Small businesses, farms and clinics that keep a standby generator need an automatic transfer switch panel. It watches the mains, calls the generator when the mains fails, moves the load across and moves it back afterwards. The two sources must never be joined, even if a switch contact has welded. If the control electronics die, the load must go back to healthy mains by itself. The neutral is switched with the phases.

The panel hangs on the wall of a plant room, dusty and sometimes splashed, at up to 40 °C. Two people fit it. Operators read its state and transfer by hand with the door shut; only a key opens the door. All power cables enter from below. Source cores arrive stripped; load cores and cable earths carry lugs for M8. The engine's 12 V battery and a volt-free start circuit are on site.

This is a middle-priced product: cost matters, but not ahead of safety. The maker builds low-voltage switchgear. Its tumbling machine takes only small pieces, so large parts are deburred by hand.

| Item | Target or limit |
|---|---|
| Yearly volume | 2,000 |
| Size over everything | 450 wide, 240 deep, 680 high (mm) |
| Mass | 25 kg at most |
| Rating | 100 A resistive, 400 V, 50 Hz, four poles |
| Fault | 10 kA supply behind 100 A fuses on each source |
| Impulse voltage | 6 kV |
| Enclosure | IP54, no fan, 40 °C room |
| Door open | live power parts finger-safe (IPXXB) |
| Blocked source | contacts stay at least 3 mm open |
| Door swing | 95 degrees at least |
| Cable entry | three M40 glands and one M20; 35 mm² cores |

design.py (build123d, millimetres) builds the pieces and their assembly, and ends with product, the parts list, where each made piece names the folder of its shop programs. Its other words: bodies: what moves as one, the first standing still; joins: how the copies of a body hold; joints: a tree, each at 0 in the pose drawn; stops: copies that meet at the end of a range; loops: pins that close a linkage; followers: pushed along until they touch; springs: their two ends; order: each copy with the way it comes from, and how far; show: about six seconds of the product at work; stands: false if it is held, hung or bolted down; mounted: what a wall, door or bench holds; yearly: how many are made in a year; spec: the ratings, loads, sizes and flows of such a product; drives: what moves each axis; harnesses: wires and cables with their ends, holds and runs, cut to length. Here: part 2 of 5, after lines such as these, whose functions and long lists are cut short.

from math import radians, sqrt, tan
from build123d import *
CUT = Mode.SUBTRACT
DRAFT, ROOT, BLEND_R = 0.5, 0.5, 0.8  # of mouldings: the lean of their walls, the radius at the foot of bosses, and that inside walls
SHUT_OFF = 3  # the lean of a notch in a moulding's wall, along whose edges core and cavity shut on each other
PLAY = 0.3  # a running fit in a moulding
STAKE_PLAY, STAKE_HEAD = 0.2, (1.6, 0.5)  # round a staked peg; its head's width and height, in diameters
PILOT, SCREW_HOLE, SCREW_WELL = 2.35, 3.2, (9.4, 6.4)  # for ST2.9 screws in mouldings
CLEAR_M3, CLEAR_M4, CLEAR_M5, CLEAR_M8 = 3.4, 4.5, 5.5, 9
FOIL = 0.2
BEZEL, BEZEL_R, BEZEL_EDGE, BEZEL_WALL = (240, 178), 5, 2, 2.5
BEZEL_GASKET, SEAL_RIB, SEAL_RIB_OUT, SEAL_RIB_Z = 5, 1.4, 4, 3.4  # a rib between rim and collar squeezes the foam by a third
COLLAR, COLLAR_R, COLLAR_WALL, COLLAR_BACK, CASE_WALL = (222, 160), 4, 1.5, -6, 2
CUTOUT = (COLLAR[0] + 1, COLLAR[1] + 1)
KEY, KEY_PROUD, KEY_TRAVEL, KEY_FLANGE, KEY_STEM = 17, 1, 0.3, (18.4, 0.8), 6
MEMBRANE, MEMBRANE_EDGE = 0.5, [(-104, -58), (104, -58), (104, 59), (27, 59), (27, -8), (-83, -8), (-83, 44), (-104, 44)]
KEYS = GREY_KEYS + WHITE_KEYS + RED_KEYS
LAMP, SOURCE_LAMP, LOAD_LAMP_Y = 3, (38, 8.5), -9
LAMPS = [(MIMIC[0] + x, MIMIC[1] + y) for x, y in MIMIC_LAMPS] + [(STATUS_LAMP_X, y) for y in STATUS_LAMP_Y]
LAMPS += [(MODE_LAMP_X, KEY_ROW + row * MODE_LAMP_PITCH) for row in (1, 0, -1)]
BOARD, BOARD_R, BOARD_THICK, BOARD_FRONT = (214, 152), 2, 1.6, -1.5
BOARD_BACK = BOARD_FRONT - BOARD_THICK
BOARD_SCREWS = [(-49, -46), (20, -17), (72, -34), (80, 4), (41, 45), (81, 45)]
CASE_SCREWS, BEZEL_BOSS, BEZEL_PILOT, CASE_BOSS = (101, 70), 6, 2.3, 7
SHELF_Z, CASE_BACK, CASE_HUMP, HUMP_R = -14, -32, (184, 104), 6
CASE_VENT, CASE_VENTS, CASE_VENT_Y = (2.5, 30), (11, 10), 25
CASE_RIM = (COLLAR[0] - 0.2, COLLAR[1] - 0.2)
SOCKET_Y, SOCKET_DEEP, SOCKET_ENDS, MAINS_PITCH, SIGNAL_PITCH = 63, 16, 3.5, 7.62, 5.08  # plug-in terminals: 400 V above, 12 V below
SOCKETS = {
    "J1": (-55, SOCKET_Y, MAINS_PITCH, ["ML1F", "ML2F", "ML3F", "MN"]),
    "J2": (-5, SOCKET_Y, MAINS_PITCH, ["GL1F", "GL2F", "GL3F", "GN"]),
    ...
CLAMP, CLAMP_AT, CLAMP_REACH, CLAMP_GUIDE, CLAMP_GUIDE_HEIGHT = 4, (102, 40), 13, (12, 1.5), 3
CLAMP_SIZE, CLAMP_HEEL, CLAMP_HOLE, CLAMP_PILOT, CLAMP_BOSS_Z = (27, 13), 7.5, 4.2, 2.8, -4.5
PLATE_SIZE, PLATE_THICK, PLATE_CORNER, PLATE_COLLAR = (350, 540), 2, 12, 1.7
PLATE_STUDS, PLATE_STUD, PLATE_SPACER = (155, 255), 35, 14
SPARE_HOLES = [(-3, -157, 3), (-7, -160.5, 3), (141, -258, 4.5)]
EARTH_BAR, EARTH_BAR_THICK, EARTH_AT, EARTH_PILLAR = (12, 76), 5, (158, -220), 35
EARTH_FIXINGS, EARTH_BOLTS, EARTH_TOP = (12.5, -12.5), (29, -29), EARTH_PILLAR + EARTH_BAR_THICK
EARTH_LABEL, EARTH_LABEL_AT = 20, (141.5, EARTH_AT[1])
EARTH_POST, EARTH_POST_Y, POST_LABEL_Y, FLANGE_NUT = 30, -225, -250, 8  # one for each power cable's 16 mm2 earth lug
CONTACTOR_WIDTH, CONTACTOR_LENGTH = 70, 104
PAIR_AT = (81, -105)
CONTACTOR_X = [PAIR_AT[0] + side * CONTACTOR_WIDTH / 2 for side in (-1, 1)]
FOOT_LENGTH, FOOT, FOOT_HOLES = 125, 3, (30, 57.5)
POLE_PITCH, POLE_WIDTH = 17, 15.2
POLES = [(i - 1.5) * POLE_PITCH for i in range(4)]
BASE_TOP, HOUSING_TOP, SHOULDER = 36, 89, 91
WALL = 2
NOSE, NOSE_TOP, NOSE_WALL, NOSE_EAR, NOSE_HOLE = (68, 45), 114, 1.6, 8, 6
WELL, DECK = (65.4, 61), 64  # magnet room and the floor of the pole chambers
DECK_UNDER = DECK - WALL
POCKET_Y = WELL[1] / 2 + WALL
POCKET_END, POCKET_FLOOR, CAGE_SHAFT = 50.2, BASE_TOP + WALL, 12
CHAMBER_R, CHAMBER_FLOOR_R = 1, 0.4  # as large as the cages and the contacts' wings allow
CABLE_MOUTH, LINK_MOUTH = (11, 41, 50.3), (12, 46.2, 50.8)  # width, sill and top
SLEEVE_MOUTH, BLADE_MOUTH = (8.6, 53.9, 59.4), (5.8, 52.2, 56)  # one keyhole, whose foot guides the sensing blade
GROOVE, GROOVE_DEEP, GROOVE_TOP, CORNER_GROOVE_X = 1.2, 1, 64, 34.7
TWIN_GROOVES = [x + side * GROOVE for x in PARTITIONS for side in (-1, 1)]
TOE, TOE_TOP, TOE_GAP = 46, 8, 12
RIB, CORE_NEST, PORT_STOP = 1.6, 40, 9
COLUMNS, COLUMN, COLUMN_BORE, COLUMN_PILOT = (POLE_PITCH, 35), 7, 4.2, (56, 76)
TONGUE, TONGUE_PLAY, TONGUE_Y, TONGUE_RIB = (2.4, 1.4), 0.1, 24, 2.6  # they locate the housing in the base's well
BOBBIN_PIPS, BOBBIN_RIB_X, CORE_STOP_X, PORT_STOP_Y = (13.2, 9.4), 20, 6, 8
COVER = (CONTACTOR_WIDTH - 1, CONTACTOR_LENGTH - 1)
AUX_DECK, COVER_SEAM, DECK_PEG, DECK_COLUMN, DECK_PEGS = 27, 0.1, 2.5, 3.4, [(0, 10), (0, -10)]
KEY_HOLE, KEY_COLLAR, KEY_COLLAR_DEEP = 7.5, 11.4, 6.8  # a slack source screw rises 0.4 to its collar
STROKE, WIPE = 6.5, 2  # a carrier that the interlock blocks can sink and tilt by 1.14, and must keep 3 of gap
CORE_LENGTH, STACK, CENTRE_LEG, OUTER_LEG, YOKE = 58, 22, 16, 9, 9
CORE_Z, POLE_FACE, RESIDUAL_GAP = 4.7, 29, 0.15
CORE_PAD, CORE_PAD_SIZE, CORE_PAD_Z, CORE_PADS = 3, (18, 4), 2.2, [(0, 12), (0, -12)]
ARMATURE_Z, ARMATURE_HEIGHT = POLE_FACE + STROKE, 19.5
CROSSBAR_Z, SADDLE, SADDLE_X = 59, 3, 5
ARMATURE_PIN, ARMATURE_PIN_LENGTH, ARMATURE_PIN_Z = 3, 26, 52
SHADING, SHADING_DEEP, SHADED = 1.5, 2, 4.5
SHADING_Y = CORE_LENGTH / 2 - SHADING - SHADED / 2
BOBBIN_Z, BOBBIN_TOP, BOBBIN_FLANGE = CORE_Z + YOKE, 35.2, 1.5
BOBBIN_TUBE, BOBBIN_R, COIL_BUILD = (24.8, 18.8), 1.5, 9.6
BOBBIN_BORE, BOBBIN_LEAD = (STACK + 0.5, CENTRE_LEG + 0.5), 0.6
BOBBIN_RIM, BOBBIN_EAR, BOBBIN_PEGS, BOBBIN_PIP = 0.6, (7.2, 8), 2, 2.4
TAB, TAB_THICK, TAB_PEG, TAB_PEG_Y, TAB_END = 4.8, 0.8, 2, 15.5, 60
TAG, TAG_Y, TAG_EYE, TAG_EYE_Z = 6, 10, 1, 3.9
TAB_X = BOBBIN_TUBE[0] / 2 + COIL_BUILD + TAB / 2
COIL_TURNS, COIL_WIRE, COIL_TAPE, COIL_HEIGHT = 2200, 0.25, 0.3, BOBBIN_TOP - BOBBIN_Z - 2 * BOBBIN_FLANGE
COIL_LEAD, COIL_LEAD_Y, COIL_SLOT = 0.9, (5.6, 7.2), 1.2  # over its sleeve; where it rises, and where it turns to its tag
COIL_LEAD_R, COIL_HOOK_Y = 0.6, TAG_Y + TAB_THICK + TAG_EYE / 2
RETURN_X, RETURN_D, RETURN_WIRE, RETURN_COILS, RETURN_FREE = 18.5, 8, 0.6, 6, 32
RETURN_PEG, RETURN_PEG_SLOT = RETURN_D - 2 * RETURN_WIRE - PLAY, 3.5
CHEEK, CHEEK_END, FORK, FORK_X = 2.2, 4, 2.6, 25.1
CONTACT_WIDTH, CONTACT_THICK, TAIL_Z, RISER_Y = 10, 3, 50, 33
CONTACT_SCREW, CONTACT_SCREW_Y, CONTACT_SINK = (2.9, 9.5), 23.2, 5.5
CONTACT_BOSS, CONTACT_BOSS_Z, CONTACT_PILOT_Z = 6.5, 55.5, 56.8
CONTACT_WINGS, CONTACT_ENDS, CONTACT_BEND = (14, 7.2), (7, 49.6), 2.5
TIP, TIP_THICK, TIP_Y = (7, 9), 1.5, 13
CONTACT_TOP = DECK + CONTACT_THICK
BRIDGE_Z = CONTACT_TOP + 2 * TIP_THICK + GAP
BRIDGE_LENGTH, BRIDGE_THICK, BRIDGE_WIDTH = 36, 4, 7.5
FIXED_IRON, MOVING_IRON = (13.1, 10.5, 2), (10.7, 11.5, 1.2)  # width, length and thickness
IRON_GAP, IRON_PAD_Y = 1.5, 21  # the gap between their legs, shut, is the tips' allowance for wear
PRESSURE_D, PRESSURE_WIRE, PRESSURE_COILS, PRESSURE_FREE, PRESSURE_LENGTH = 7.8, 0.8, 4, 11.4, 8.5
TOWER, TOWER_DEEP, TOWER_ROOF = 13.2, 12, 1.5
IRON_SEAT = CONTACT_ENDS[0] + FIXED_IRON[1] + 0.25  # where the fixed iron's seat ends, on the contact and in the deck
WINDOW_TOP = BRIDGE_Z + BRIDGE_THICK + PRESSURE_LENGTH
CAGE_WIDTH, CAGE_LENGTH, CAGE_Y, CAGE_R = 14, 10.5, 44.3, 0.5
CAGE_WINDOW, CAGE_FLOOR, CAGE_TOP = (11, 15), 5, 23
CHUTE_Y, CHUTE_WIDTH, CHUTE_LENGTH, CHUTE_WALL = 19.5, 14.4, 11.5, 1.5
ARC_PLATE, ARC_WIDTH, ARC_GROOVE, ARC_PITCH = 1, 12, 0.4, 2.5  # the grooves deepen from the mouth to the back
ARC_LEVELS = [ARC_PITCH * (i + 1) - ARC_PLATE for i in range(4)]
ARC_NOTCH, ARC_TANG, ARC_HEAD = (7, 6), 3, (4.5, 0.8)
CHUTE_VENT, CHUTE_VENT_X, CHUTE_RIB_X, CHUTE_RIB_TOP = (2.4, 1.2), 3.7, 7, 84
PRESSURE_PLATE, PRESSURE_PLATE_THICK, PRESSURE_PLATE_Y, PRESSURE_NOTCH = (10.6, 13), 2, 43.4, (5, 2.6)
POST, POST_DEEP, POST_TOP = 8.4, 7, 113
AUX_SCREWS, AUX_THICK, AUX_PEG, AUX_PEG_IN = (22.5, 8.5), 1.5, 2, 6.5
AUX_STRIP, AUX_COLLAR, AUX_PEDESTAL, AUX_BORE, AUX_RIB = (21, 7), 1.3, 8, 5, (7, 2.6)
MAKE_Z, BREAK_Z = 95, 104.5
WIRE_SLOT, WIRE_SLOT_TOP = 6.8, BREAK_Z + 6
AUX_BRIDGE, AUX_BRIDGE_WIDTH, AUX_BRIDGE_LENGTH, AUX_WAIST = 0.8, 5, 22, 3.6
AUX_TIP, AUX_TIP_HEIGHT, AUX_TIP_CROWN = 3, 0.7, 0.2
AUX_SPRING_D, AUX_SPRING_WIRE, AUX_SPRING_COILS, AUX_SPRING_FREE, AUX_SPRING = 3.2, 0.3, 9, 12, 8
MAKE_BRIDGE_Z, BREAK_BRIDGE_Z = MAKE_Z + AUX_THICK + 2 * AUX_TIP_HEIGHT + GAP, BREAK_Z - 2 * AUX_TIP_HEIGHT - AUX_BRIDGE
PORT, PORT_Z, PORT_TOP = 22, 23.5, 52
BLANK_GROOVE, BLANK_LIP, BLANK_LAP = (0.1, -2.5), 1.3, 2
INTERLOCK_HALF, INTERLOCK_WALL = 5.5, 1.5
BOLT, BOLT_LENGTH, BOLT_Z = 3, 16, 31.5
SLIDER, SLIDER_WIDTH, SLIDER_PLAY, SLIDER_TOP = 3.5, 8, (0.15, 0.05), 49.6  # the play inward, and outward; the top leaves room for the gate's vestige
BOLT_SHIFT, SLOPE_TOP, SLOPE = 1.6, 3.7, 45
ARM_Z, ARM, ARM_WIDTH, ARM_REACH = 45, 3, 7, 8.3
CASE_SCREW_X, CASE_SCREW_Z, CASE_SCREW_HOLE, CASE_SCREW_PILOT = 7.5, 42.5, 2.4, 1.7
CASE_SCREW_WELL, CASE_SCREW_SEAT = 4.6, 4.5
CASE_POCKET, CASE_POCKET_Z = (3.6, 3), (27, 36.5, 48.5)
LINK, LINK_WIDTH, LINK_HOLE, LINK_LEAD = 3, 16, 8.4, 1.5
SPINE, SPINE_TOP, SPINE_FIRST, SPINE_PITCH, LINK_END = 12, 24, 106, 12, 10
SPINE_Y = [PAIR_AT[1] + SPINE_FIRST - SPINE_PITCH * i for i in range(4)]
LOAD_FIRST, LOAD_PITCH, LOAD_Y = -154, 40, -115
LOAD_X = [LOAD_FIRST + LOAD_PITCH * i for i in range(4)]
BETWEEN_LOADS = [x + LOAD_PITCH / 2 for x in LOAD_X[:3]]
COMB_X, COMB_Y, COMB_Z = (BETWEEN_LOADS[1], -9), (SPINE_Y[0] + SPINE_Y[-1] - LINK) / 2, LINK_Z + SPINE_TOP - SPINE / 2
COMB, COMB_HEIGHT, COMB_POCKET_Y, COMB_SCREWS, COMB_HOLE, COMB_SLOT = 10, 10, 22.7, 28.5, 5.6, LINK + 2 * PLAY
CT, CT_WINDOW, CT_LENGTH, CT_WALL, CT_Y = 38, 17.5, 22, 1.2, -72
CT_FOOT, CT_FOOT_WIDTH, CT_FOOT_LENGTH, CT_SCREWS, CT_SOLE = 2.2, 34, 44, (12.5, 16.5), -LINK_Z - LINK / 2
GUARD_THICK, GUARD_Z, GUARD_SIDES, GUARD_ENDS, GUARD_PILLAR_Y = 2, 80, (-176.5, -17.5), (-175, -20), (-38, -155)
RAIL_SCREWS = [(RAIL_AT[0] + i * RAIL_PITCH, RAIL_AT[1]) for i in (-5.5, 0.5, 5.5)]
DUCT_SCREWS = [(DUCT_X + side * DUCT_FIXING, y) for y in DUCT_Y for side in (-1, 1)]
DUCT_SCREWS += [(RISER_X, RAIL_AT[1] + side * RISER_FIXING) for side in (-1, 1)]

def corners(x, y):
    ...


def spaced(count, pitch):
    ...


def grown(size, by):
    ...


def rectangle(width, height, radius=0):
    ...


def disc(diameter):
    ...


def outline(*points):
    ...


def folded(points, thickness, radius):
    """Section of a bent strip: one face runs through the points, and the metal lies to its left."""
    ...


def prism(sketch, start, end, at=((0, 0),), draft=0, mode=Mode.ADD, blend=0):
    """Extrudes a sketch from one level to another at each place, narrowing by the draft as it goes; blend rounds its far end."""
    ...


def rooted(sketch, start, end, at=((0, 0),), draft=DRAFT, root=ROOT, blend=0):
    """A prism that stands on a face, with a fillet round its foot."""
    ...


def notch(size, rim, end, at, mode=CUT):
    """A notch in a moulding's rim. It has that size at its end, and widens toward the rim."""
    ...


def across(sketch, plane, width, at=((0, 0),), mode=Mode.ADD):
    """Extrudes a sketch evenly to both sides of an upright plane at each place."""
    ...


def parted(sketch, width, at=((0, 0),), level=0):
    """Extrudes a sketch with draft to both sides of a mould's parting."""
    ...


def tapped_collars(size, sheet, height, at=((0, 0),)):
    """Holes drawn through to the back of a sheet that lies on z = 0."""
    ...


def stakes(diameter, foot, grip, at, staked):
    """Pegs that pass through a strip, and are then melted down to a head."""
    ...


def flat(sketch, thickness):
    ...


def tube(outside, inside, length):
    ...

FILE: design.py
def make_key_membrane():
    """Stuck behind the bezel, it grips each key's stem and gives with it, and so keeps water and dust out"""
    with BuildPart() as membrane:
        with BuildSketch() as sheet:
            Polygon(*MEMBRANE_EDGE, align=None)
            fillet(sheet.vertices(), 4)
        extrude(amount=MEMBRANE)
        for diameter, places in ((KEY_STEM - 0.4, KEYS), (LAMP, LAMPS), (BEZEL_BOSS + 4 * ROOT, BOARD_SCREWS)):
            prism(disc(diameter), 0, MEMBRANE, places, mode=CUT)
    return membrane.part


def make_controller_board():
    with BuildPart() as board:
        extrude(rectangle(*BOARD, BOARD_R), BOARD_THICK)
        prism(disc(SCREW_HOLE), 0, BOARD_THICK, BOARD_SCREWS + corners(*CASE_SCREWS), mode=CUT)
    return board.part


def make_rear_cover():
    """A shelf with an opening for each socket, round a vented room for the tall parts"""
    shelf = SHELF_Z + CASE_WALL
    with BuildPart() as cover:
        prism(rectangle(*CASE_RIM, COLLAR_R), COLLAR_BACK, SHELF_Z, draft=2)
        rooted(rectangle(*CASE_HUMP, HUMP_R), SHELF_Z, CASE_BACK, draft=2, root=CASE_WALL / 2, blend=CASE_WALL)
        prism(rectangle(*grown(CASE_RIM, -CASE_WALL), COLLAR_R - CASE_WALL), COLLAR_BACK, shelf, draft=2, mode=CUT, blend=BLEND_R)
        prism(rectangle(*grown(CASE_HUMP, -CASE_WALL), HUMP_R - CASE_WALL), shelf, CASE_BACK + CASE_WALL, draft=2, mode=CUT, blend=BLEND_R)
        for x, y, pitch, nets in SOCKETS.values():
            prism(rectangle(len(nets) * pitch + SOCKET_ENDS, SOCKET_DEEP, 1), SHELF_Z, shelf, [(x, y)], mode=CUT)
        prism(rectangle(*CASE_VENT, 1), CASE_BACK, CASE_BACK + CASE_WALL, [(x, side * CASE_VENT_Y) for x in spaced(*CASE_VENTS) for side in (1, -1)], mode=CUT)
        rooted(disc(CASE_BOSS), shelf, BOARD_BACK, corners(*CASE_SCREWS), 1)
        prism(disc(CLEAR_M3), SHELF_Z, BOARD_BACK, corners(*CASE_SCREWS), DRAFT, CUT)
        rooted(disc(CASE_BOSS), shelf, CLAMP_BOSS_Z, corners(*CLAMP_AT), 1)
        prism(disc(CLAMP_PILOT), SHELF_Z, CLAMP_BOSS_Z, corners(*CLAMP_AT), DRAFT, CUT)
        # Two ribs keep each clamp from turning with its jack screw
        guides = [(x, y + side * (CLAMP_SIZE[1] + CLAMP_GUIDE[1] + PLAY) / 2) for x, y in corners(*CLAMP_AT) for side in (1, -1)]
        prism(rectangle(*CLAMP_GUIDE, ROOT), SHELF_Z, SHELF_Z - CLAMP_GUIDE_HEIGHT, guides, 1)
    return cover.part


def make_controller_gasket():
    with BuildPart() as gasket:
        with BuildSketch():
            RectangleRounded(*grown(BEZEL, -BEZEL_WALL - PLAY), BEZEL_R - BEZEL_WALL)
            RectangleRounded(*CUTOUT, COLLAR_R, mode=CUT)
        extrude(amount=BEZEL_GASKET)
    return gasket.part


def make_controller_clamp():
    """The jack screw is tightened onto it, and so locked; the moulding then bears only the gasket's 40 N, or 110 N at the fixing screw (0.6 N m)."""
    with BuildPart() as clamp:
        prism(rectangle(*CLAMP_SIZE, 3), 0, CLAMP, [(CLAMP_SIZE[0] / 2 - CLAMP_HEEL, 0)])
        prism(disc(CLAMP_HOLE), 0, CLAMP, mode=CUT)
        prism(disc(4), 0, CLAMP, [(CLAMP_REACH, 0)], mode=CUT)  # tapped M4
    return clamp.part


# ---------------------------------------------------------------- Mounting plate and earth bar

FOOT_SCREWS = [spot for x in CONTACTOR_X for spot in ((x - FOOT_HOLES[0], PAIR_AT[1] - FOOT_HOLES[1]), (x, PAIR_AT[1] + FOOT_HOLES[1]))]
CT_SPOTS = [(x - side * CT_SCREWS[0], CT_Y + side * CT_SCREWS[1]) for x in LOAD_X[:3] for side in (-1, 1)]  # beside the links, for a driver
LOAD_SPOTS = [(x, LOAD_Y) for x in LOAD_X]
GUARD_SPOTS = [(x, y) for y in GUARD_PILLAR_Y for x in BETWEEN_LOADS[::2]]
COMB_SPOTS = [(x, COMB_Y + side * COMB_SCREWS) for x in COMB_X for side in (1, -1)]
EARTH_SPOTS = [(EARTH_AT[0], EARTH_AT[1] + y) for y in EARTH_FIXINGS]
EARTH_BOLT_SPOTS = [(EARTH_AT[0], EARTH_AT[1] + y) for y in EARTH_BOLTS]
EARTH_POST_SPOTS = [(x, EARTH_POST_Y) for x in BETWEEN_LOADS]
PILLAR_SPOTS = COMB_SPOTS + GUARD_SPOTS + EARTH_SPOTS
PLATE_TAPS = FOOT_SCREWS + CT_SPOTS + RAIL_SCREWS + DUCT_SCREWS


def make_mounting_plate():
    with BuildPart() as plate:
        with BuildSketch() as blank:
            Rectangle(*PLATE_SIZE)
            chamfer(blank.vertices(), PLATE_CORNER)
        extrude(amount=PLATE_THICK)
        prism(disc(CLEAR_M8), 0, PLATE_THICK, corners(*PLATE_STUDS) + LOAD_SPOTS + EARTH_POST_SPOTS, mode=CUT)
        for x, y, diameter in SPARE_HOLES:
            prism(disc(diameter), 0, PLATE_THICK, [(x, y)], mode=CUT)
        tapped_collars(4, PLATE_THICK, PLATE_COLLAR, PLATE_TAPS)
        prism(disc(CLEAR_M5), 0, PLATE_THICK, PILLAR_SPOTS, mode=CUT)
    return plate.part


def make_earth_bar():
    with BuildPart() as bar:
        extrude(rectangle(*EARTH_BAR), EARTH_BAR_THICK)
        prism(disc(CLEAR_M5), 0, EARTH_BAR_THICK, [(0, y) for y in EARTH_FIXINGS], mode=CUT)
        prism(disc(5), 0, EARTH_BAR_THICK, [(0, y) for y in EARTH_BOLTS], mode=CUT)  # tapped M5, for lugs with 5.3 holes (DIN 46234)
    return bar.part


def make_earth_label():
    return flat(disc(EARTH_LABEL), FOIL)


# ---------------------------------------------------------------- Contactor housings

PORT_SPOTS = [(side * CONTACTOR_WIDTH / 2, 0) for side in (1, -1)]


def pole_ends(y):
    return [(x, side * y) for x in POLES for side in (1, -1)]


def creepage_grooves(top, bottom):
    """Two with a rib between them on each partition, and one at each corner, in both end faces."""
    places = [(x, side * CONTACTOR_LENGTH / 2) for x in (-CORNER_GROOVE_X, *TWIN_GROOVES, CORNER_GROOVE_X) for side in (1, -1)]
    prism(rectangle(GROOVE, 2 * GROOVE_DEEP), top, bottom, places, DRAFT, CUT)


def housing_ports(mode=Mode.ADD):
    """The upper part of the interlock's opening in both side walls."""
    notch((2 * INTERLOCK_HALF, PORT), BASE_TOP, PORT_TOP, PORT_SPOTS, mode)


def pole_chamber():
    """The room of one pole: over the deck, down into a pocket at each end, and on through the floor under the source's open cage"""
    shaft, foot, brow = CAGE_SHAFT - POCKET_END, *[POCKET_Y + (HOUSING_TOP - z) * tan(radians(DRAFT)) for z in (POCKET_FLOOR, DECK)]
    with BuildPart() as chamber:
        prism(rectangle(POLE_WIDTH, 2 * POCKET_END, CHAMBER_R), HOUSING_TOP, BASE_TOP, draft=DRAFT)
        with BuildSketch(Plane.YZ) as floor:
            Polygon((shaft - ROOT, BASE_TOP), (CONTACTOR_LENGTH / 2, BASE_TOP), (CONTACTOR_LENGTH / 2, POCKET_FLOOR), (foot, POCKET_FLOOR), (brow, DECK),
                    (-brow, DECK), (-foot, POCKET_FLOOR), (shaft - PLAY, POCKET_FLOOR), align=None)
            fillet(floor.vertices().filter_by_position(Axis.X, -foot - PLAY, foot + PLAY).group_by(Axis.Y)[0], CHAMBER_R)
            fillet(floor.vertices().group_by(Axis.Y)[-1], CONTACT_BEND - 0.1)
        extrude(amount=POLE_WIDTH, both=True, mode=CUT)
        fillet(chamber.edges().filter_by(Axis.Y).filter_by_position(Axis.Z, DECK - 0.1, DECK + 0.1), CHAMBER_FLOOR_R)  # it runs on round both pockets
    return chamber.part


def magnet_room():
    """Plan of the room under the deck, with the ribs that hold the bobbin down and those that carry the tongues; all its inside corners are round"""
    heel_x, heel_y = BOBBIN_PIPS[0] - BOBBIN_PIP / 2, BOBBIN_PIPS[1] - RIB / 2
    with BuildSketch() as plan:
        Rectangle(*WELL)
        with Locations(*corners(BOBBIN_RIB_X, (WELL[1] / 2 + heel_y) / 2)):
            Rectangle(RIB, WELL[1] / 2 - heel_y, mode=CUT)
        with Locations(*corners((BOBBIN_RIB_X + heel_x) / 2, BOBBIN_PIPS[1])):
            Rectangle(BOBBIN_RIB_X - heel_x, RIB, mode=CUT)
        with Locations(*corners(WELL[0] / 2, TONGUE_Y)):
            Rectangle(2 * TONGUE_RIB, RIB, mode=CUT)
        offset(amount=-CHAMBER_R, kind=Kind.INTERSECTION)
        offset(amount=CHAMBER_R)
    return plan.sketch


def make_contactor_base():
    toe = (FOOT_LENGTH - CONTACTOR_LENGTH) / 2
    toe_y, recess = (FOOT_LENGTH - toe - WALL) / 2, (TOE - 3 * WALL) / 2
    with BuildPart() as base:
        prism(rectangle(CONTACTOR_WIDTH, FOOT_LENGTH, 3), 0, FOOT)
        prism(rectangle(CONTACTOR_WIDTH, CONTACTOR_LENGTH), FOOT, BASE_TOP, draft=DRAFT)
        prism(rectangle(POLE_WIDTH, POCKET_END - POCKET_Y, CHAMBER_R), BASE_TOP, FOOT, pole_ends((POCKET_Y + POCKET_END) / 2), DRAFT, CUT, blend=ROOT)
        creepage_grooves(BASE_TOP, TOE_TOP)
        # Ribbed feet
        prism(rectangle(TOE, toe + WALL), FOOT, TOE_TOP, [(0, toe_y), (0, -toe_y)], DRAFT)
        prism(rectangle(recess, toe - WALL - 1, 1), TOE_TOP, FOOT, corners((recess + WALL) / 2, toe_y + 0.5), DRAFT, CUT, blend=ROOT)
        prism(disc(CLEAR_M4), 0, FOOT, corners(*FOOT_HOLES), mode=CUT)
        # The upper screw is reached between the links; its slot lets the contactor down off their legs
        prism(rectangle(TOE_GAP, toe), TOE_TOP, FOOT, [(0, (FOOT_LENGTH - toe + 1) / 2)], DRAFT, CUT)
        prism(rectangle(CLEAR_M4, toe + CLEAR_M4, CLEAR_M4 / 2 - 0.05), 0, FOOT, [(0, FOOT_HOLES[1] + toe / 2)], mode=CUT)
        # Magnet well with the core's nest and the interlock's stops
        prism(rectangle(*WELL, 1), BASE_TOP, FOOT, draft=DRAFT, mode=CUT, blend=ROOT)
        prism(rectangle(*grown(CORE_PAD_SIZE, ROOT), 1), FOOT, CORE_PAD_Z, CORE_PADS, mode=CUT)
        rooted(rectangle(RIB, CORE_NEST), FOOT, BOBBIN_Z - 0.1, [(side * (STACK + 0.2 + RIB) / 2, 0) for side in (1, -1)])
        prism(rectangle(WALL, WALL), FOOT, BOBBIN_Z, corners(CORE_STOP_X, CORE_LENGTH / 2 + 1.1), DRAFT)
        prism(rectangle(PORT_STOP, RIB), FOOT, PORT_Z + 4, corners((WELL[0] - PORT_STOP + 1) / 2, PORT_STOP_Y), DRAFT)
        prism(rectangle(2 * INTERLOCK_HALF + PLAY, PORT + PLAY), BASE_TOP, PORT_Z, PORT_SPOTS, DRAFT, CUT)
        prism(rectangle(TAB + 0.2, TAB_END), BOBBIN_TOP, BASE_TOP, [(side * TAB_X, TAB_END / 2) for side in (1, -1)], mode=CUT)
        # Screw wells
        prism(disc(SCREW_WELL[0]), FOOT, BASE_TOP, corners(*COLUMNS), DRAFT)
        prism(disc(SCREW_WELL[1]), 0, BASE_TOP - FOOT, corners(*COLUMNS), DRAFT, CUT)
        prism(disc(SCREW_HOLE), BASE_TOP - FOOT, BASE_TOP, corners(*COLUMNS), mode=CUT)
    return base.part


def make_contactor_housing(staked=True):
    """The armature's room lies under its deck, the four pole chambers above it."""
    tongue_x, tongue_y = [(side - TONGUE[0]) / 2 - TONGUE_PLAY for side in WELL]
    chute_ribs = [(x + side * CHUTE_RIB_X, y) for end in (-(RIB + PLAY) / 2, CHUTE_LENGTH + (RIB + PLAY) / 2) for x, y in pole_ends(CHUTE_Y + end) for side in (1, -1)]
    tower_plays = (PLAY, POLES[1:3]), (2 * PLAY, POLES[::3])  # the inner two windows guide the carrier sideways
    chamber = pole_chamber()
    with BuildPart() as housing:
        prism(rectangle(CONTACTOR_WIDTH, CONTACTOR_LENGTH), BASE_TOP, HOUSING_TOP, draft=DRAFT)
        with Locations(*[(x, 0) for x in POLES]):
            add(chamber, mode=CUT)
        # Each mouth is filled by what goes into it, and so keeps a finger out (IPXXB)
        for side, (width, sill, top) in ((-1, CABLE_MOUTH), (-1, SLEEVE_MOUTH), (-1, BLADE_MOUTH), (1, LINK_MOUTH)):
            across(rectangle(width, top - sill, 1), Plane.XZ, 3 * WALL, [(x, side * POCKET_END, (sill + top) / 2) for x in POLES], CUT)
        creepage_grooves(GROOVE_TOP, BASE_TOP)
        # Magnet room, tongues into the base's well and windows for the carrier
        prism(magnet_room(), BASE_TOP, DECK_UNDER, draft=DRAFT, mode=CUT, blend=ROOT)
        for size, places in ((TONGUE, corners(tongue_x, TONGUE_Y)), (TONGUE[::-1], corners(BOBBIN_RIB_X, tongue_y))):
            prism(rectangle(*size), BASE_TOP, BASE_TOP - WALL, places, 3)
        for play, poles in tower_plays:
            prism(rectangle(TOWER + play, TOWER_DEEP + PLAY), DECK_UNDER - ROOT, DECK, [(x, 0) for x in poles], mode=CUT)
        housing_ports(CUT)
        # Screw columns, cored through in steps
        prism(disc(COLUMN), POCKET_FLOOR, HOUSING_TOP, corners(*COLUMNS), DRAFT)
        for end, step in zip((BASE_TOP, HOUSING_TOP), COLUMN_PILOT):
            prism(disc(COLUMN_BORE), end, step, corners(*COLUMNS), DRAFT, CUT)
            prism(disc(PILOT), step, sum(COLUMN_PILOT) / 2, corners(*COLUMNS), DRAFT, CUT)
        # Blind bosses for the fixed contacts' screws, ribs before and behind each chute, and pegs for the auxiliary deck
        rooted(disc(CONTACT_BOSS), DECK_UNDER, CONTACT_BOSS_Z, pole_ends(CONTACT_SCREW_Y))
        prism(disc(PILOT), DECK, CONTACT_PILOT_Z, pole_ends(CONTACT_SCREW_Y), DRAFT, CUT)
        prism(rectangle(WALL, RIB), DECK_UNDER, CHUTE_RIB_TOP, chute_ribs, DRAFT)
        prism(disc(DECK_COLUMN), DECK, HOUSING_TOP, DECK_PEGS, DRAFT)
        stakes(DECK_PEG, HOUSING_TOP, SHOULDER - HOUSING_TOP, DECK_PEGS, staked)
        # The deck steps down under the fixed irons
        pad = IRON_PAD_Y - (TOWER_DEEP + PLAY) / 2
        prism(rectangle(WELL[0], pad), DECK_UNDER, DECK_UNDER - FIXED_IRON[2], [(0, side * (IRON_PAD_Y - pad / 2)) for side in (1, -1)], DRAFT)
        fillet(housing.edges(Select.NEW).filter_by(GeomType.LINE).group_by(Axis.Z)[0], ROOT)
        for play, poles in tower_plays:
            prism(rectangle(TOWER + play, 2 * IRON_SEAT), DECK, DECK - FIXED_IRON[2], [(x, 0) for x in poles], mode=CUT)
    return housing.part


def make_contactor_cover():
    """Shuts the pole chambers at one end, and lifts off to show the tips. Its collars locate it and lead the key to the terminal screws."""
    length = (COVER[1] - AUX_DECK) / 2 - COVER_SEAM
    keys = [(x, CAGE_Y) for x in POLES]
    with BuildPart() as cover:
        prism(rectangle(COVER[0], length), HOUSING_TOP, SHOULDER, [(0, (COVER[1] - length) / 2)], DRAFT, blend=BLEND_R)
        # Key holes and screw holes
        rooted(disc(KEY_COLLAR), HOUSING_TOP, HOUSING_TOP - KEY_COLLAR_DEEP, keys, 1)
        prism(disc(KEY_HOLE + 0.2), HOUSING_TOP - KEY_COLLAR_DEEP, SHOULDER, keys, DRAFT, CUT)
        prism(disc(SCREW_HOLE), HOUSING_TOP, SHOULDER, corners(*COLUMNS)[:2], mode=CUT)
    return cover.part


def make_aux_deck(staked=True):
    """Stays on the housing between the two covers, guides the carrier's posts and carries the auxiliary contacts"""
    with BuildPart() as deck:
        prism(rectangle(COVER[0], AUX_DECK), HOUSING_TOP, SHOULDER, draft=DRAFT)
        prism(disc(DECK_PEG + STAKE_PLAY), HOUSING_TOP, SHOULDER, DECK_PEGS, mode=CUT)
        prism(rectangle(POST + PLAY, POST_DEEP + PLAY), HOUSING_TOP, SHOULDER, [(x, 0) for x in POLES[1:3]], mode=CUT)
        # Pedestals of the make and the break contact
        for side, top in ((-1, MAKE_Z), (1, BREAK_Z)):
            screws = [(side * AUX_SCREWS[0], y) for y in (AUX_SCREWS[1], -AUX_SCREWS[1])]
            pegs = [(x - side * AUX_PEG_IN, y) for x, y in screws]
            rooted(disc(AUX_PEDESTAL), SHOULDER, top, screws, root=PLAY)
            prism(rectangle(*AUX_RIB), SHOULDER, top, pegs, DRAFT)
            stakes(AUX_PEG, top, AUX_THICK, pegs, staked)
            prism(disc(AUX_BORE), top, SHOULDER, screws, DRAFT, CUT)
    return deck.part


def wire_slots(mode=Mode.ADD):
    notch((WIRE_SLOT, NOSE[1]), SHOULDER, WIRE_SLOT_TOP, [(side * AUX_SCREWS[0], 0) for side in (1, -1)], mode)


def make_contactor_cap():
    """Covers the auxiliary contacts; the carrier's posts show its position in two windows"""
    ear = COLUMNS[1] - NOSE[1] / 2 + NOSE_WALL + NOSE_EAR
    with BuildPart() as cap:
        prism(rectangle(*NOSE, 3), SHOULDER, NOSE_TOP, draft=1)
        fillet(cap.edges().group_by(Axis.Z)[-1], 1)
        prism(rectangle(NOSE_EAR, ear, 3), SHOULDER, SHOULDER + WALL, corners(COLUMNS[0], COLUMNS[1] + (NOSE_EAR - ear) / 2))
        prism(rectangle(*grown(NOSE, -NOSE_WALL), 1.5), SHOULDER, NOSE_TOP - NOSE_WALL, draft=1, mode=CUT, blend=ROOT)
        prism(disc(SCREW_HOLE), SHOULDER, SHOULDER + WALL, corners(*COLUMNS), mode=CUT)
        wire_slots(CUT)
        prism(disc(NOSE_HOLE), NOSE_TOP - NOSE_WALL, NOSE_TOP, corners(*AUX_SCREWS), mode=CUT)
        prism(rectangle(POST + 0.8, POST_DEEP + 0.8), NOSE_TOP - NOSE_WALL, NOSE_TOP, [(x, 0) for x in POLES[1:3]], mode=CUT)
    return cap.part


def make_side_blank():
    """Slides onto the edges of the unused interlock port, and is trapped there by the housing."""
    (outside, inside), edge, lap = BLANK_GROOVE, PORT / 2 - 0.1, PORT / 2 + BLANK_LAP
    hook = [(outside + BLANK_LIP, lap), (outside, lap), (outside, edge), (inside, edge), (inside, lap),
            (inside - BLANK_LIP, lap), (inside - BLANK_LIP, PORT / 2 - RIB), (outside + BLANK_LIP - RIB, PORT / 2 - RIB)]
    with BuildPart() as blank:
        parted(outline(*hook, *[(x, -y) for x, y in hook[::-1]]), PORT_TOP - PORT_Z - 0.1)
    return blank.part


# ---------------------------------------------------------------- Magnet

COIL_ENDS = [(1, BOBBIN_TUBE[0] / 2 + COIL_LEAD), (-1, COIL_LEAD - BOBBIN_TUBE[0] / 2 - COIL_BUILD)]  # side and x of the start and the finish


def e_stack(height, yoke_z):
    """An E of laminations, stacked along x."""
    window = (CORE_LENGTH - CENTRE_LEG) / 2 - OUTER_LEG
    prism(rectangle(STACK, CORE_LENGTH), 0, height)
    prism(rectangle(STACK, window), 0, height, [(0, side * (CENTRE_LEG + window) / 2) for side in (1, -1)], mode=CUT)
    prism(rectangle(STACK, CORE_LENGTH), yoke_z, yoke_z + YOKE)


def make_magnet_core():
    height = POLE_FACE - CORE_Z
    slots = [(0, side * SHADING_Y + edge * (SHADED + SHADING) / 2) for side in (1, -1) for edge in (1, -1)]
    with BuildPart() as core:
        e_stack(height, 0)
        prism(rectangle(STACK, SHADING), height - SHADING_DEEP, height, slots, mode=CUT)
        prism(rectangle(STACK, CENTRE_LEG), height - RESIDUAL_GAP, height, mode=CUT)  # so that the armature can't stick
    return core.part


def make_armature():
    with BuildPart() as armature:
        e_stack(ARMATURE_HEIGHT, ARMATURE_HEIGHT - YOKE)
        across(disc(ARMATURE_PIN + 0.1), Plane.YZ, STACK, [(0, 0, ARMATURE_PIN_Z - ARMATURE_Z)], CUT)
    return armature.part


def make_shading_ring():
    with BuildPart() as ring:
        with BuildSketch():
            RectangleRounded(*grown((STACK, SHADED), SHADING), 1)
            Rectangle(STACK - 0.05, SHADED - 0.05, mode=CUT)
        extrude(amount=SHADING)
    return ring.part


def make_core_pad():
    """Squeezed by a sixth, the two hold the core against the bobbin with 140 N; the contact springs lift it with 62 N."""
    return flat(rectangle(*CORE_PAD_SIZE, 1), CORE_PAD)


def make_bobbin(staked=True):
    flange, over, under = grown(BOBBIN_TUBE, COIL_BUILD + BOBBIN_RIM), BOBBIN_Z + BOBBIN_FLANGE, BOBBIN_TOP - BOBBIN_FLANGE
    reach = WELL[0] / 2
    lean = reach * tan(radians(DRAFT))
    pegs = [(side * TAB_X, TAB_PEG_Y) for side in (1, -1)]
    with BuildPart() as bobbin:
        # Flanges, the upper with ears for the terminals; their inner faces have draft
        prism(rectangle(*flange, 2), BOBBIN_Z, over)
        prism(rectangle(*flange, 2), under, BOBBIN_TOP)
        prism(rectangle(*BOBBIN_EAR, 1), under, BOBBIN_TOP, pegs)
        across(outline((0, over), (reach, over - lean), (reach, under + lean), (0, under), (-reach, under + lean), (-reach, over - lean)), Plane.XZ, WELL[1], mode=CUT)
        prism(rectangle(*BOBBIN_TUBE, BOBBIN_R), BOBBIN_Z, BOBBIN_TOP)
        fillet(bobbin.edges(Select.NEW), ROOT)
        for end in (BOBBIN_Z, BOBBIN_TOP):
            prism(rectangle(*BOBBIN_BORE, PLAY), end, (BOBBIN_Z + BOBBIN_TOP) / 2, draft=DRAFT, mode=CUT)
        prism(rectangle(*grown(BOBBIN_BORE, BOBBIN_LEAD)), BOBBIN_TOP, under, draft=30, mode=CUT)  # leads the armature in
        # Pegs for the terminals, and a slot for each of the winding's leads
        stakes(TAB_PEG, BOBBIN_TOP, TAB_THICK, pegs, staked)
        for side, x in COIL_ENDS:
            prism(rectangle(COIL_BUILD + 1, COIL_SLOT), under, BOBBIN_TOP, [(x + side * (COIL_BUILD + 1 - COIL_SLOT) / 2, COIL_LEAD_Y[0])], mode=CUT)
        # Seats of the return springs, and pips over the tube's corners, on which the housing's ribs press
        springs = [(side * RETURN_X, 0) for side in (1, -1)]
        prism(disc(RETURN_PEG), BOBBIN_TOP, BOBBIN_TOP + BOBBIN_PEGS, springs, draft=5)
        prism(disc(BOBBIN_PIP), BOBBIN_TOP, BASE_TOP, corners(*BOBBIN_PIPS))
    return bobbin.part


def round_tube(inner, outer):
    """The band between two distances from the bobbin's tube."""
    with BuildSketch() as band:
        RectangleRounded(*grown(BOBBIN_TUBE, outer), BOBBIN_R + outer)
        RectangleRounded(*grown(BOBBIN_TUBE, inner), BOBBIN_R + inner, mode=CUT)
    return band.sketch

def make_coil():
    """For 230 V, 50 Hz: 1.4 T, 1.2 A open and 0.1 A shut.

    At 85% of its voltage it pulls 17 N open and 59 N as the tips touch, against 9 and 53 N of the springs.
    Shut, the shading rings keep its pull over 89 N through each cycle, against 78 N.
    """
    (rise, turn), flange = COIL_LEAD_Y, COIL_HEIGHT + BOBBIN_FLANGE
    with BuildPart() as coil:
        extrude(round_tube(0, COIL_BUILD), COIL_HEIGHT)
        fillet([edge for face in coil.faces().filter_by(Axis.Z) for edge in face.inner_wires()[0].edges()], ROOT)  # the first layers follow the bobbin's corners
        # Start and finish rise in glass sleeves through the flange, pass the eyes of their tags, and are hooked up behind them before they are soldered
        for side, x in COIL_ENDS:
            with BuildLine() as lead:
                FilletPolyline((x, rise, COIL_HEIGHT), (x, rise, flange + COIL_LEAD), (side * TAB_X, turn, flange + TAG_EYE_Z),
                               *[(side * TAB_X, COIL_HOOK_Y, flange + z) for z in (TAG_EYE_Z, TAG)], radius=COIL_LEAD_R)
            sweep(Pos(lead.line @ 0) * disc(COIL_LEAD), lead.line)
    return coil.part


def make_coil_tape():
    """Five turns of polyester tape over the last layer."""
    return flat(round_tube(COIL_BUILD, COIL_BUILD + COIL_TAPE), COIL_HEIGHT)


def make_coil_terminal():
    """A 4.8 x 0.8 tab (IEC 61210). Its inner end turns up as a solder tag, with the flange between it and the winding."""
    with BuildPart() as terminal:
        across(folded([(TAG_Y, TAG), (TAG_Y, 0), (TAB_END, 0)], TAB_THICK, TAB_THICK), Plane.YZ, TAB)
        chamfer(terminal.edges().filter_by(Axis.Z).group_by(Axis.Y)[-1], 0.8)
        prism(disc(TAB_PEG + STAKE_PLAY), 0, TAB_THICK, [(0, TAB_PEG_Y)], mode=CUT)
        across(disc(TAG_EYE), Plane.XZ, 2 * TAB_THICK, [(0, TAG_Y, TAG_EYE_Z)], CUT)
    return terminal.part


def make_return_spring():
    """4.5 N open, 8 N shut."""
    return tube(RETURN_D, RETURN_D - 2 * RETURN_WIRE, CROSSBAR_Z - BOBBIN_TOP)


def carrier_moulding():
    """Crossbar, four towers and two posts; y is the level in the contactor, and the mould parts at z = 0."""
    def limb(width, bottom, top, places, deep):
        parted(rectangle(width, top - bottom), deep, [(x, (bottom + top) / 2) for x in places])

    def window(width, bottom, top, places, radius=0):
        for side in (1, -1):
            prism(rectangle(width, top - bottom, radius), 0, side * TOWER_DEEP, [(x, (bottom + top) / 2) for x in places], -DRAFT, CUT)

    def pocket(width, bottom, top, places, radius):
        core = extrude(rectangle(width, top - bottom), (TOWER_DEEP - WALL) / 2, taper=DRAFT, mode=Mode.PRIVATE).solid()
        core = Pos(0, 0, -TOWER_DEEP / 2) * core.fillet(radius, core.edges() - core.edges().group_by(Axis.Z)[0])
        with Locations(*[(x, (bottom + top) / 2) for x in places]):
            add([core, core.mirror(Plane.XY)], mode=CUT)

    def roots(width, level, places, radius):
        flanks = [Vector(x + side * width / 2, level) for x in places for side in (1, -1)]
        fillet([edge for edge in carrier.edges() if any(all((Vector(end.X, end.Y) - flank).length < PLAY for end in edge.vertices()) for flank in flanks)], radius)

    def peg(diameter, bottom, top, places):
        across(disc(diameter), Plane.XZ, top - bottom, [(x, (bottom + top) / 2) for x in places])

    cheek, jaw_x = (STACK + CHEEK) / 2 + 0.1, FORK_X + FORK / 2
    make_x, break_x = POLES[1:2], POLES[2:3]
    make_top, break_bottom, break_face = MAKE_BRIDGE_Z + AUX_BRIDGE + AUX_SPRING, BREAK_BRIDGE_Z - AUX_SPRING, BREAK_BRIDGE_Z + AUX_BRIDGE
    with BuildPart() as carrier:
        limb(3 * POLE_PITCH + TOWER, CROSSBAR_Z, DECK_UNDER, [0], TOWER_DEEP)
        limb(TOWER, CROSSBAR_Z, WINDOW_TOP + TOWER_ROOF, POLES, TOWER_DEEP)
        limb(POST, WINDOW_TOP, POST_TOP, POLES[1:3], POST_DEEP)
        limb(CHEEK, ARMATURE_PIN_Z - CHEEK_END, CROSSBAR_Z + 1, [cheek, -cheek], TOWER_DEEP)
        limb(SADDLE, ARMATURE_Z + ARMATURE_HEIGHT, CROSSBAR_Z + 1, [SADDLE_X, -SADDLE_X], TOWER_DEEP)
        # A forked leg on each side takes the interlock's arm
        limb(FORK, ARM_Z - WALL, CROSSBAR_Z + 1, [FORK_X, -FORK_X], SLIDER_WIDTH)
        for jaw in (ARM_Z - WALL, ARM_Z + ARM):
            limb(2 * FORK, jaw, jaw + WALL, [jaw_x, -jaw_x], SLIDER_WIDTH)
        roots(CHEEK, CROSSBAR_Z, [cheek, -cheek], BLEND_R)
        roots(SADDLE, CROSSBAR_Z, [SADDLE_X, -SADDLE_X], BLEND_R)
        roots(FORK, CROSSBAR_Z, [FORK_X, -FORK_X], BLEND_R)
        # Each bridge enters by the wide part of its window, and drops into the narrow part
        window(BRIDGE_WIDTH + PLAY, BRIDGE_Z, WINDOW_TOP, POLES)
        window(MOVING_IRON[0] + 0.4, BRIDGE_Z + BRIDGE_THICK, WINDOW_TOP, POLES, ROOT)
        window(AUX_WAIST + PLAY, MAKE_BRIDGE_Z, make_top, make_x)
        window(AUX_BRIDGE_WIDTH + 0.4, MAKE_BRIDGE_Z + WIPE + 1.2, make_top, make_x)
        window(AUX_WAIST + PLAY, break_bottom, break_face + WIPE, break_x)
        window(AUX_BRIDGE_WIDTH + 0.4, break_bottom, break_face - 1.2, break_x)
        # Towers and posts are cored out from both sides
        pocket(TOWER - 2 * WALL, CROSSBAR_Z + WALL, BRIDGE_Z - WALL, POLES, WALL / 2)
        for bottom, top, places in ((WINDOW_TOP, MAKE_BRIDGE_Z, make_x), (WINDOW_TOP, break_bottom, break_x), (break_face + WIPE, POST_TOP, break_x)):
            pocket(POST - 2 * WALL, bottom + WALL, top - WALL, places, ROOT)
        # Spring seats
        peg(RETURN_PEG, CROSSBAR_Z - 2 * RETURN_WIRE, CROSSBAR_Z + 1, [RETURN_X, -RETURN_X])
        window(RETURN_PEG_SLOT, CROSSBAR_Z - 3 * RETURN_WIRE, CROSSBAR_Z, [RETURN_X, -RETURN_X])
        peg(PRESSURE_D - 2, WINDOW_TOP - 2, WINDOW_TOP + 1, POLES)
        peg(AUX_SPRING_D - 1, make_top - 1, make_top + 1, make_x)
        peg(AUX_SPRING_D - 1, break_bottom - 1, break_bottom + 1, break_x)
    return carrier.part


def make_carrier():
    with BuildPart() as carrier:
        add(carrier_moulding())
        across(disc(ARMATURE_PIN - 0.05), Plane.YZ, CONTACTOR_WIDTH, [(0, ARMATURE_PIN_Z)], CUT)
        across(disc(ARMATURE_PIN + PLAY), Plane.YZ, RETURN_X, [(side * 1.5 * RETURN_X, ARMATURE_PIN_Z) for side in (1, -1)], CUT)  # the pin's way through the legs
    return carrier.part


# ---------------------------------------------------------------- Poles


def make_fixed_contact():
    """Screwed to the deck at z = 0, it steps down to its tail in the cage. Its narrow nose, under the tip, lies in the fixed iron."""
    tail = TAIL_Z - DECK
    with BuildPart() as contact:
        across(folded([(IRON_SEAT, 0), (RISER_Y, 0), (RISER_Y, tail), (CONTACT_ENDS[1], tail)], CONTACT_THICK, CONTACT_BEND), Plane.YZ, CONTACT_WIDTH)
        prism(rectangle(BRIDGE_WIDTH, 2 * (IRON_SEAT - CONTACT_ENDS[0]), 1.5), 0, CONTACT_THICK, [(0, IRON_SEAT)])
        prism(rectangle(*CONTACT_WINGS, 1.5), 0, CONTACT_THICK, [(0, CONTACT_SCREW_Y)])
        with Locations((0, CONTACT_SCREW_Y, CONTACT_THICK)):
            CounterSinkHole(SCREW_HOLE / 2, CONTACT_SINK / 2, CONTACT_THICK, 90)
    return contact.part


def make_contact_tip():
    return flat(rectangle(*TIP, 1), TIP_THICK)


def make_bridge():
    """Its two irons keep it in the tower, under the spring."""
    return flat(rectangle(BRIDGE_WIDTH, BRIDGE_LENGTH, 1.5), BRIDGE_THICK)


def holding_iron(width, length, thickness, copper):
    """A U round the back of a contact, which lies on z = 0. A fault current draws the two at each tip together, past the carrier and its magnet.

    At the 7.5 kA crest that a 100 A fuse lets through they add 44 N to a bridge's 15 N, against 50 N of repulsion; it lifts from 8.3 kA.
    """
    side, leg = width / 2, copper + TIP_THICK - IRON_GAP / 2
    with BuildPart() as iron:
        across(folded([(-side, leg), (-side, -thickness), (side, -thickness), (side, leg)], thickness, thickness / 2), Plane.XZ, length)
    return iron.part


def make_fixed_iron():
    return holding_iron(*FIXED_IRON, CONTACT_THICK)


def make_moving_iron():
    return holding_iron(*MOVING_IRON, BRIDGE_THICK)


def make_contact_spring():
    """9 N as the tips touch, 15 N shut. Solid, it stops the bridge at 3.7 of lift at most; the irons key the bridge up to 4.7."""
    return tube(PRESSURE_D, PRESSURE_D - 2 * PRESSURE_WIRE, PRESSURE_LENGTH)


def cage_section():
    with BuildSketch() as section:
        with Locations((0, -CAGE_FLOOR)):
            Rectangle(CAGE_WIDTH, CAGE_FLOOR + CAGE_TOP, align=(Align.CENTER, Align.MIN))
        Rectangle(*CAGE_WINDOW, align=(Align.CENTER, Align.MIN), mode=CUT)
        fillet(section.vertices(), CAGE_R)
    return section.sketch


def make_terminal_cage():
    """A rising box lug for 35 mm2, with its window's floor at z = 0. The thick floor bars the way under it. It stays elastic at twice its screw's torque."""
    with BuildPart() as cage:
        across(cage_section(), Plane.XZ, CAGE_LENGTH)
        prism(disc(6), CAGE_WINDOW[1], CAGE_TOP, mode=CUT)  # tapped M6
    return cage.part


def make_pressure_plate():
    """The cage's window keeps it from turning with the screw. It spreads the screw's 2.5 kN over the sensing blade, at 54 MPa, and its notch holds the blade's lip."""
    with BuildPart() as plate:
        with BuildSketch() as blank:
            Rectangle(*PRESSURE_PLATE)
            with Locations((0, -PRESSURE_PLATE[1] / 2)):
                Rectangle(*PRESSURE_NOTCH, align=(Align.CENTER, Align.MIN), mode=CUT)
            fillet(blank.vertices(), ROOT)
        extrude(amount=PRESSURE_PLATE_THICK)
    return plate.part


def chute_room(mode=Mode.ADD):
    height = HOUSING_TOP - CONTACT_TOP
    prism(rectangle(ARC_WIDTH - 2 * ARC_GROOVE, height, 1), 0, CHUTE_LENGTH - CHUTE_WALL, [(0, height / 2 - CHUTE_WALL)], SHUT_OFF, mode)


def make_arc_chute():
    """A grooved hood, open toward the contacts at z = 0 and vented at the back. It stands on the fixed contact, along which the arc runs in."""
    height, inside = HOUSING_TOP - CONTACT_TOP, CHUTE_LENGTH - CHUTE_WALL
    vents = [(side * CHUTE_VENT_X, y + (ARC_PITCH + ARC_PLATE) / 2) for y in ARC_LEVELS for side in (1, -1)]
    with BuildPart() as chute:
        prism(rectangle(CHUTE_WIDTH, height, 0.5), 0, CHUTE_LENGTH, [(0, height / 2)], DRAFT)
        chute_room(CUT)
        prism(rectangle(ARC_WIDTH + PLAY, ARC_PLATE + PLAY), 0, inside, [(0, y + ARC_PLATE / 2) for y in ARC_LEVELS], DRAFT, CUT)
        prism(rectangle(*CHUTE_VENT), inside, CHUTE_LENGTH, vents, mode=CUT)
        prism(rectangle(ARC_TANG + STAKE_PLAY, ARC_PLATE + 0.1), inside, CHUTE_LENGTH, [(0, y + ARC_PLATE / 2) for y in ARC_LEVELS], mode=CUT)
    return chute.part


def make_arc_plate(staked=True):
    """The notch draws the arc in. The tang passes through the chute's back, and is upset behind it."""
    tail = CHUTE_WALL + (ARC_HEAD[1] if staked else ARC_HEAD[0] * ARC_HEAD[1] / ARC_TANG)
    side, length = ARC_WIDTH / 2, CHUTE_LENGTH - CHUTE_WALL
    with BuildPart() as plate:
        with BuildSketch() as blank:
            Polygon((-side, 0), (-ARC_NOTCH[0] / 2, 0), (0, ARC_NOTCH[1]), (ARC_NOTCH[0] / 2, 0), (side, 0), (side, length), (-side, length), align=None)
            fillet(blank.vertices(), 0.6)
            with Locations((0, length)):
                RectangleRounded(ARC_TANG, 2 * tail, ROOT)
            if staked:
                with Locations((0, CHUTE_LENGTH + ARC_HEAD[1] / 2)):
                    Rectangle(*ARC_HEAD)
        extrude(amount=ARC_PLATE)
    return plate.part


def make_aux_contact():
    """A silvered strip, tapped M3 at the origin."""
    with BuildPart() as contact:
        prism(rectangle(*AUX_STRIP, 1), 0, AUX_THICK, [(-AUX_PEG_IN, 0)])
        tapped_collars(3, AUX_THICK, AUX_COLLAR)
        prism(disc(AUX_PEG + STAKE_PLAY), 0, AUX_THICK, [(-AUX_PEG_IN, 0)], mode=CUT)
    return contact.part


def make_aux_bridge():
    with BuildPart() as bridge:
        extrude(rectangle(AUX_BRIDGE_WIDTH, AUX_BRIDGE_LENGTH, 1), AUX_BRIDGE)
        prism(rectangle(AUX_BRIDGE_WIDTH - AUX_WAIST, POST_DEEP + PLAY), 0, AUX_BRIDGE, [(side * AUX_BRIDGE_WIDTH / 2, 0) for side in (1, -1)], mode=CUT)
    return bridge.part


def make_aux_tip():
    """A domed silver-nickel point."""
    with BuildPart() as tip:
        with BuildSketch(Plane.XZ):
            with BuildLine():
                rim = Polyline((0, AUX_TIP_HEIGHT), (0, 0), (AUX_TIP / 2, 0), (AUX_TIP / 2, AUX_TIP_HEIGHT - AUX_TIP_CROWN))
                TangentArc(rim @ 0, rim @ 1, tangent=(1, 0))
            make_face()
        revolve(axis=Axis.Z)
    return tip.part


def make_aux_spring():
    """1.5 N as fitted."""
    return tube(AUX_SPRING_D, AUX_SPRING_D - 2 * AUX_SPRING_WIRE, AUX_SPRING)


# ---------------------------------------------------------------- Interlock


def make_interlock_case():
    """One of two like halves, which meet at z = 0; y is the level in the contactor."""
    middle, height = (PORT_Z + PORT_TOP) / 2, PORT_TOP - PORT_Z - 0.1
    with BuildPart() as case:
        prism(rectangle(PORT - 0.1, height, 0.5), 0, INTERLOCK_HALF, [(0, middle)], DRAFT)
        prism(rectangle(SLIDER_WIDTH + PLAY, height - 2 * INTERLOCK_WALL), 0, SLIDER + sum(SLIDER_PLAY), [(0, middle)], DRAFT, CUT)
        # The floor of the pin's cage backs the pin when a slider presses on it
        prism(rectangle(BOLT_LENGTH + PLAY, BOLT + 0.2), 0, BOLT / 2 + BOLT_SHIFT, [(0, BOLT_Z + 0.05)], mode=CUT)
        prism(rectangle(ARM_WIDTH + 0.4, ARM + STROKE + 0.4), 0, INTERLOCK_HALF, [(0, ARM_Z + (ARM - STROKE) / 2)], mode=CUT)
        prism(rectangle(*CASE_POCKET), 0, INTERLOCK_HALF - INTERLOCK_WALL, [(side * CASE_SCREW_X, y) for side in (1, -1) for y in CASE_POCKET_Z], DRAFT, CUT)
        prism(disc(CASE_SCREW_HOLE), 0, INTERLOCK_HALF, [(CASE_SCREW_X, CASE_SCREW_Z)], mode=CUT)
        prism(disc(CASE_SCREW_WELL), CASE_SCREW_SEAT, INTERLOCK_HALF, [(CASE_SCREW_X, CASE_SCREW_Z)], mode=CUT)
        prism(disc(CASE_SCREW_PILOT), 0, INTERLOCK_HALF, [(-CASE_SCREW_X, CASE_SCREW_Z)], mode=CUT)
    return case.part


def make_interlock_slider():
    """Its slope drives the pin under the other slider."""
    inner, outer, land = SLIDER_PLAY[0], SLIDER_PLAY[0] + SLIDER, 0.5
    toe = BOLT_Z + SLOPE_TOP - (SLIDER - land) / tan(radians(SLOPE))
    with BuildPart() as slider:
        parted(outline((inner, BOLT_Z + SLOPE_TOP), (outer - land, toe), (outer, toe), (outer, SLIDER_TOP), (inner, SLIDER_TOP)), SLIDER_WIDTH)
        parted(rectangle(ARM_REACH - 2, ARM - 0.1), ARM_WIDTH, [(ARM_REACH / 2 + 1, ARM_Z + ARM / 2)])
    return slider.part


# ---------------------------------------------------------------- Load side


def load_link(pole):
    """Joins one pole of both contactors to its load stud, at the origin. The spine stands on edge, clear of the other links' legs."""
    spine, cage = SPINE_Y[pole] - LOAD_Y, PAIR_AT[1] + CAGE_Y - CAGE_LENGTH / 2 - LOAD_Y
    legs = [x + POLES[pole] - LOAD_X[pole] for x in CONTACTOR_X]
    left, right = -LINK_WIDTH / 2, legs[1] + CONTACT_WIDTH / 2
    with BuildPart() as link:
        across(folded([(-LINK_END, 0), (spine, 0), (spine, SPINE_TOP)], LINK, LINK), Plane.YZ, LINK_WIDTH)
        fillet(link.edges().filter_by(Axis.Z).group_by(Axis.Y)[0], 3)
        across(folded([(cage, 0), (spine, 0), (spine, SPINE_TOP)], LINK, LINK), Plane.YZ, CONTACT_WIDTH, [(x, 0) for x in legs])
        chamfer(link.edges(Select.LAST).filter_by(Axis.Z).group_by(Axis.Y)[0], LINK_LEAD)
        prism(rectangle(right - left, LINK), SPINE_TOP - SPINE, SPINE_TOP, [((left + right) / 2, spine - LINK / 2)])
        prism(disc(LINK_HOLE), 0, LINK, mode=CUT)  # for an M8 stud
    return link.part


def make_link_l1():
    return load_link(0)


def make_link_l2():
    return load_link(1)


def make_link_l3():
    return load_link(2)


def make_link_n():
    return load_link(3)
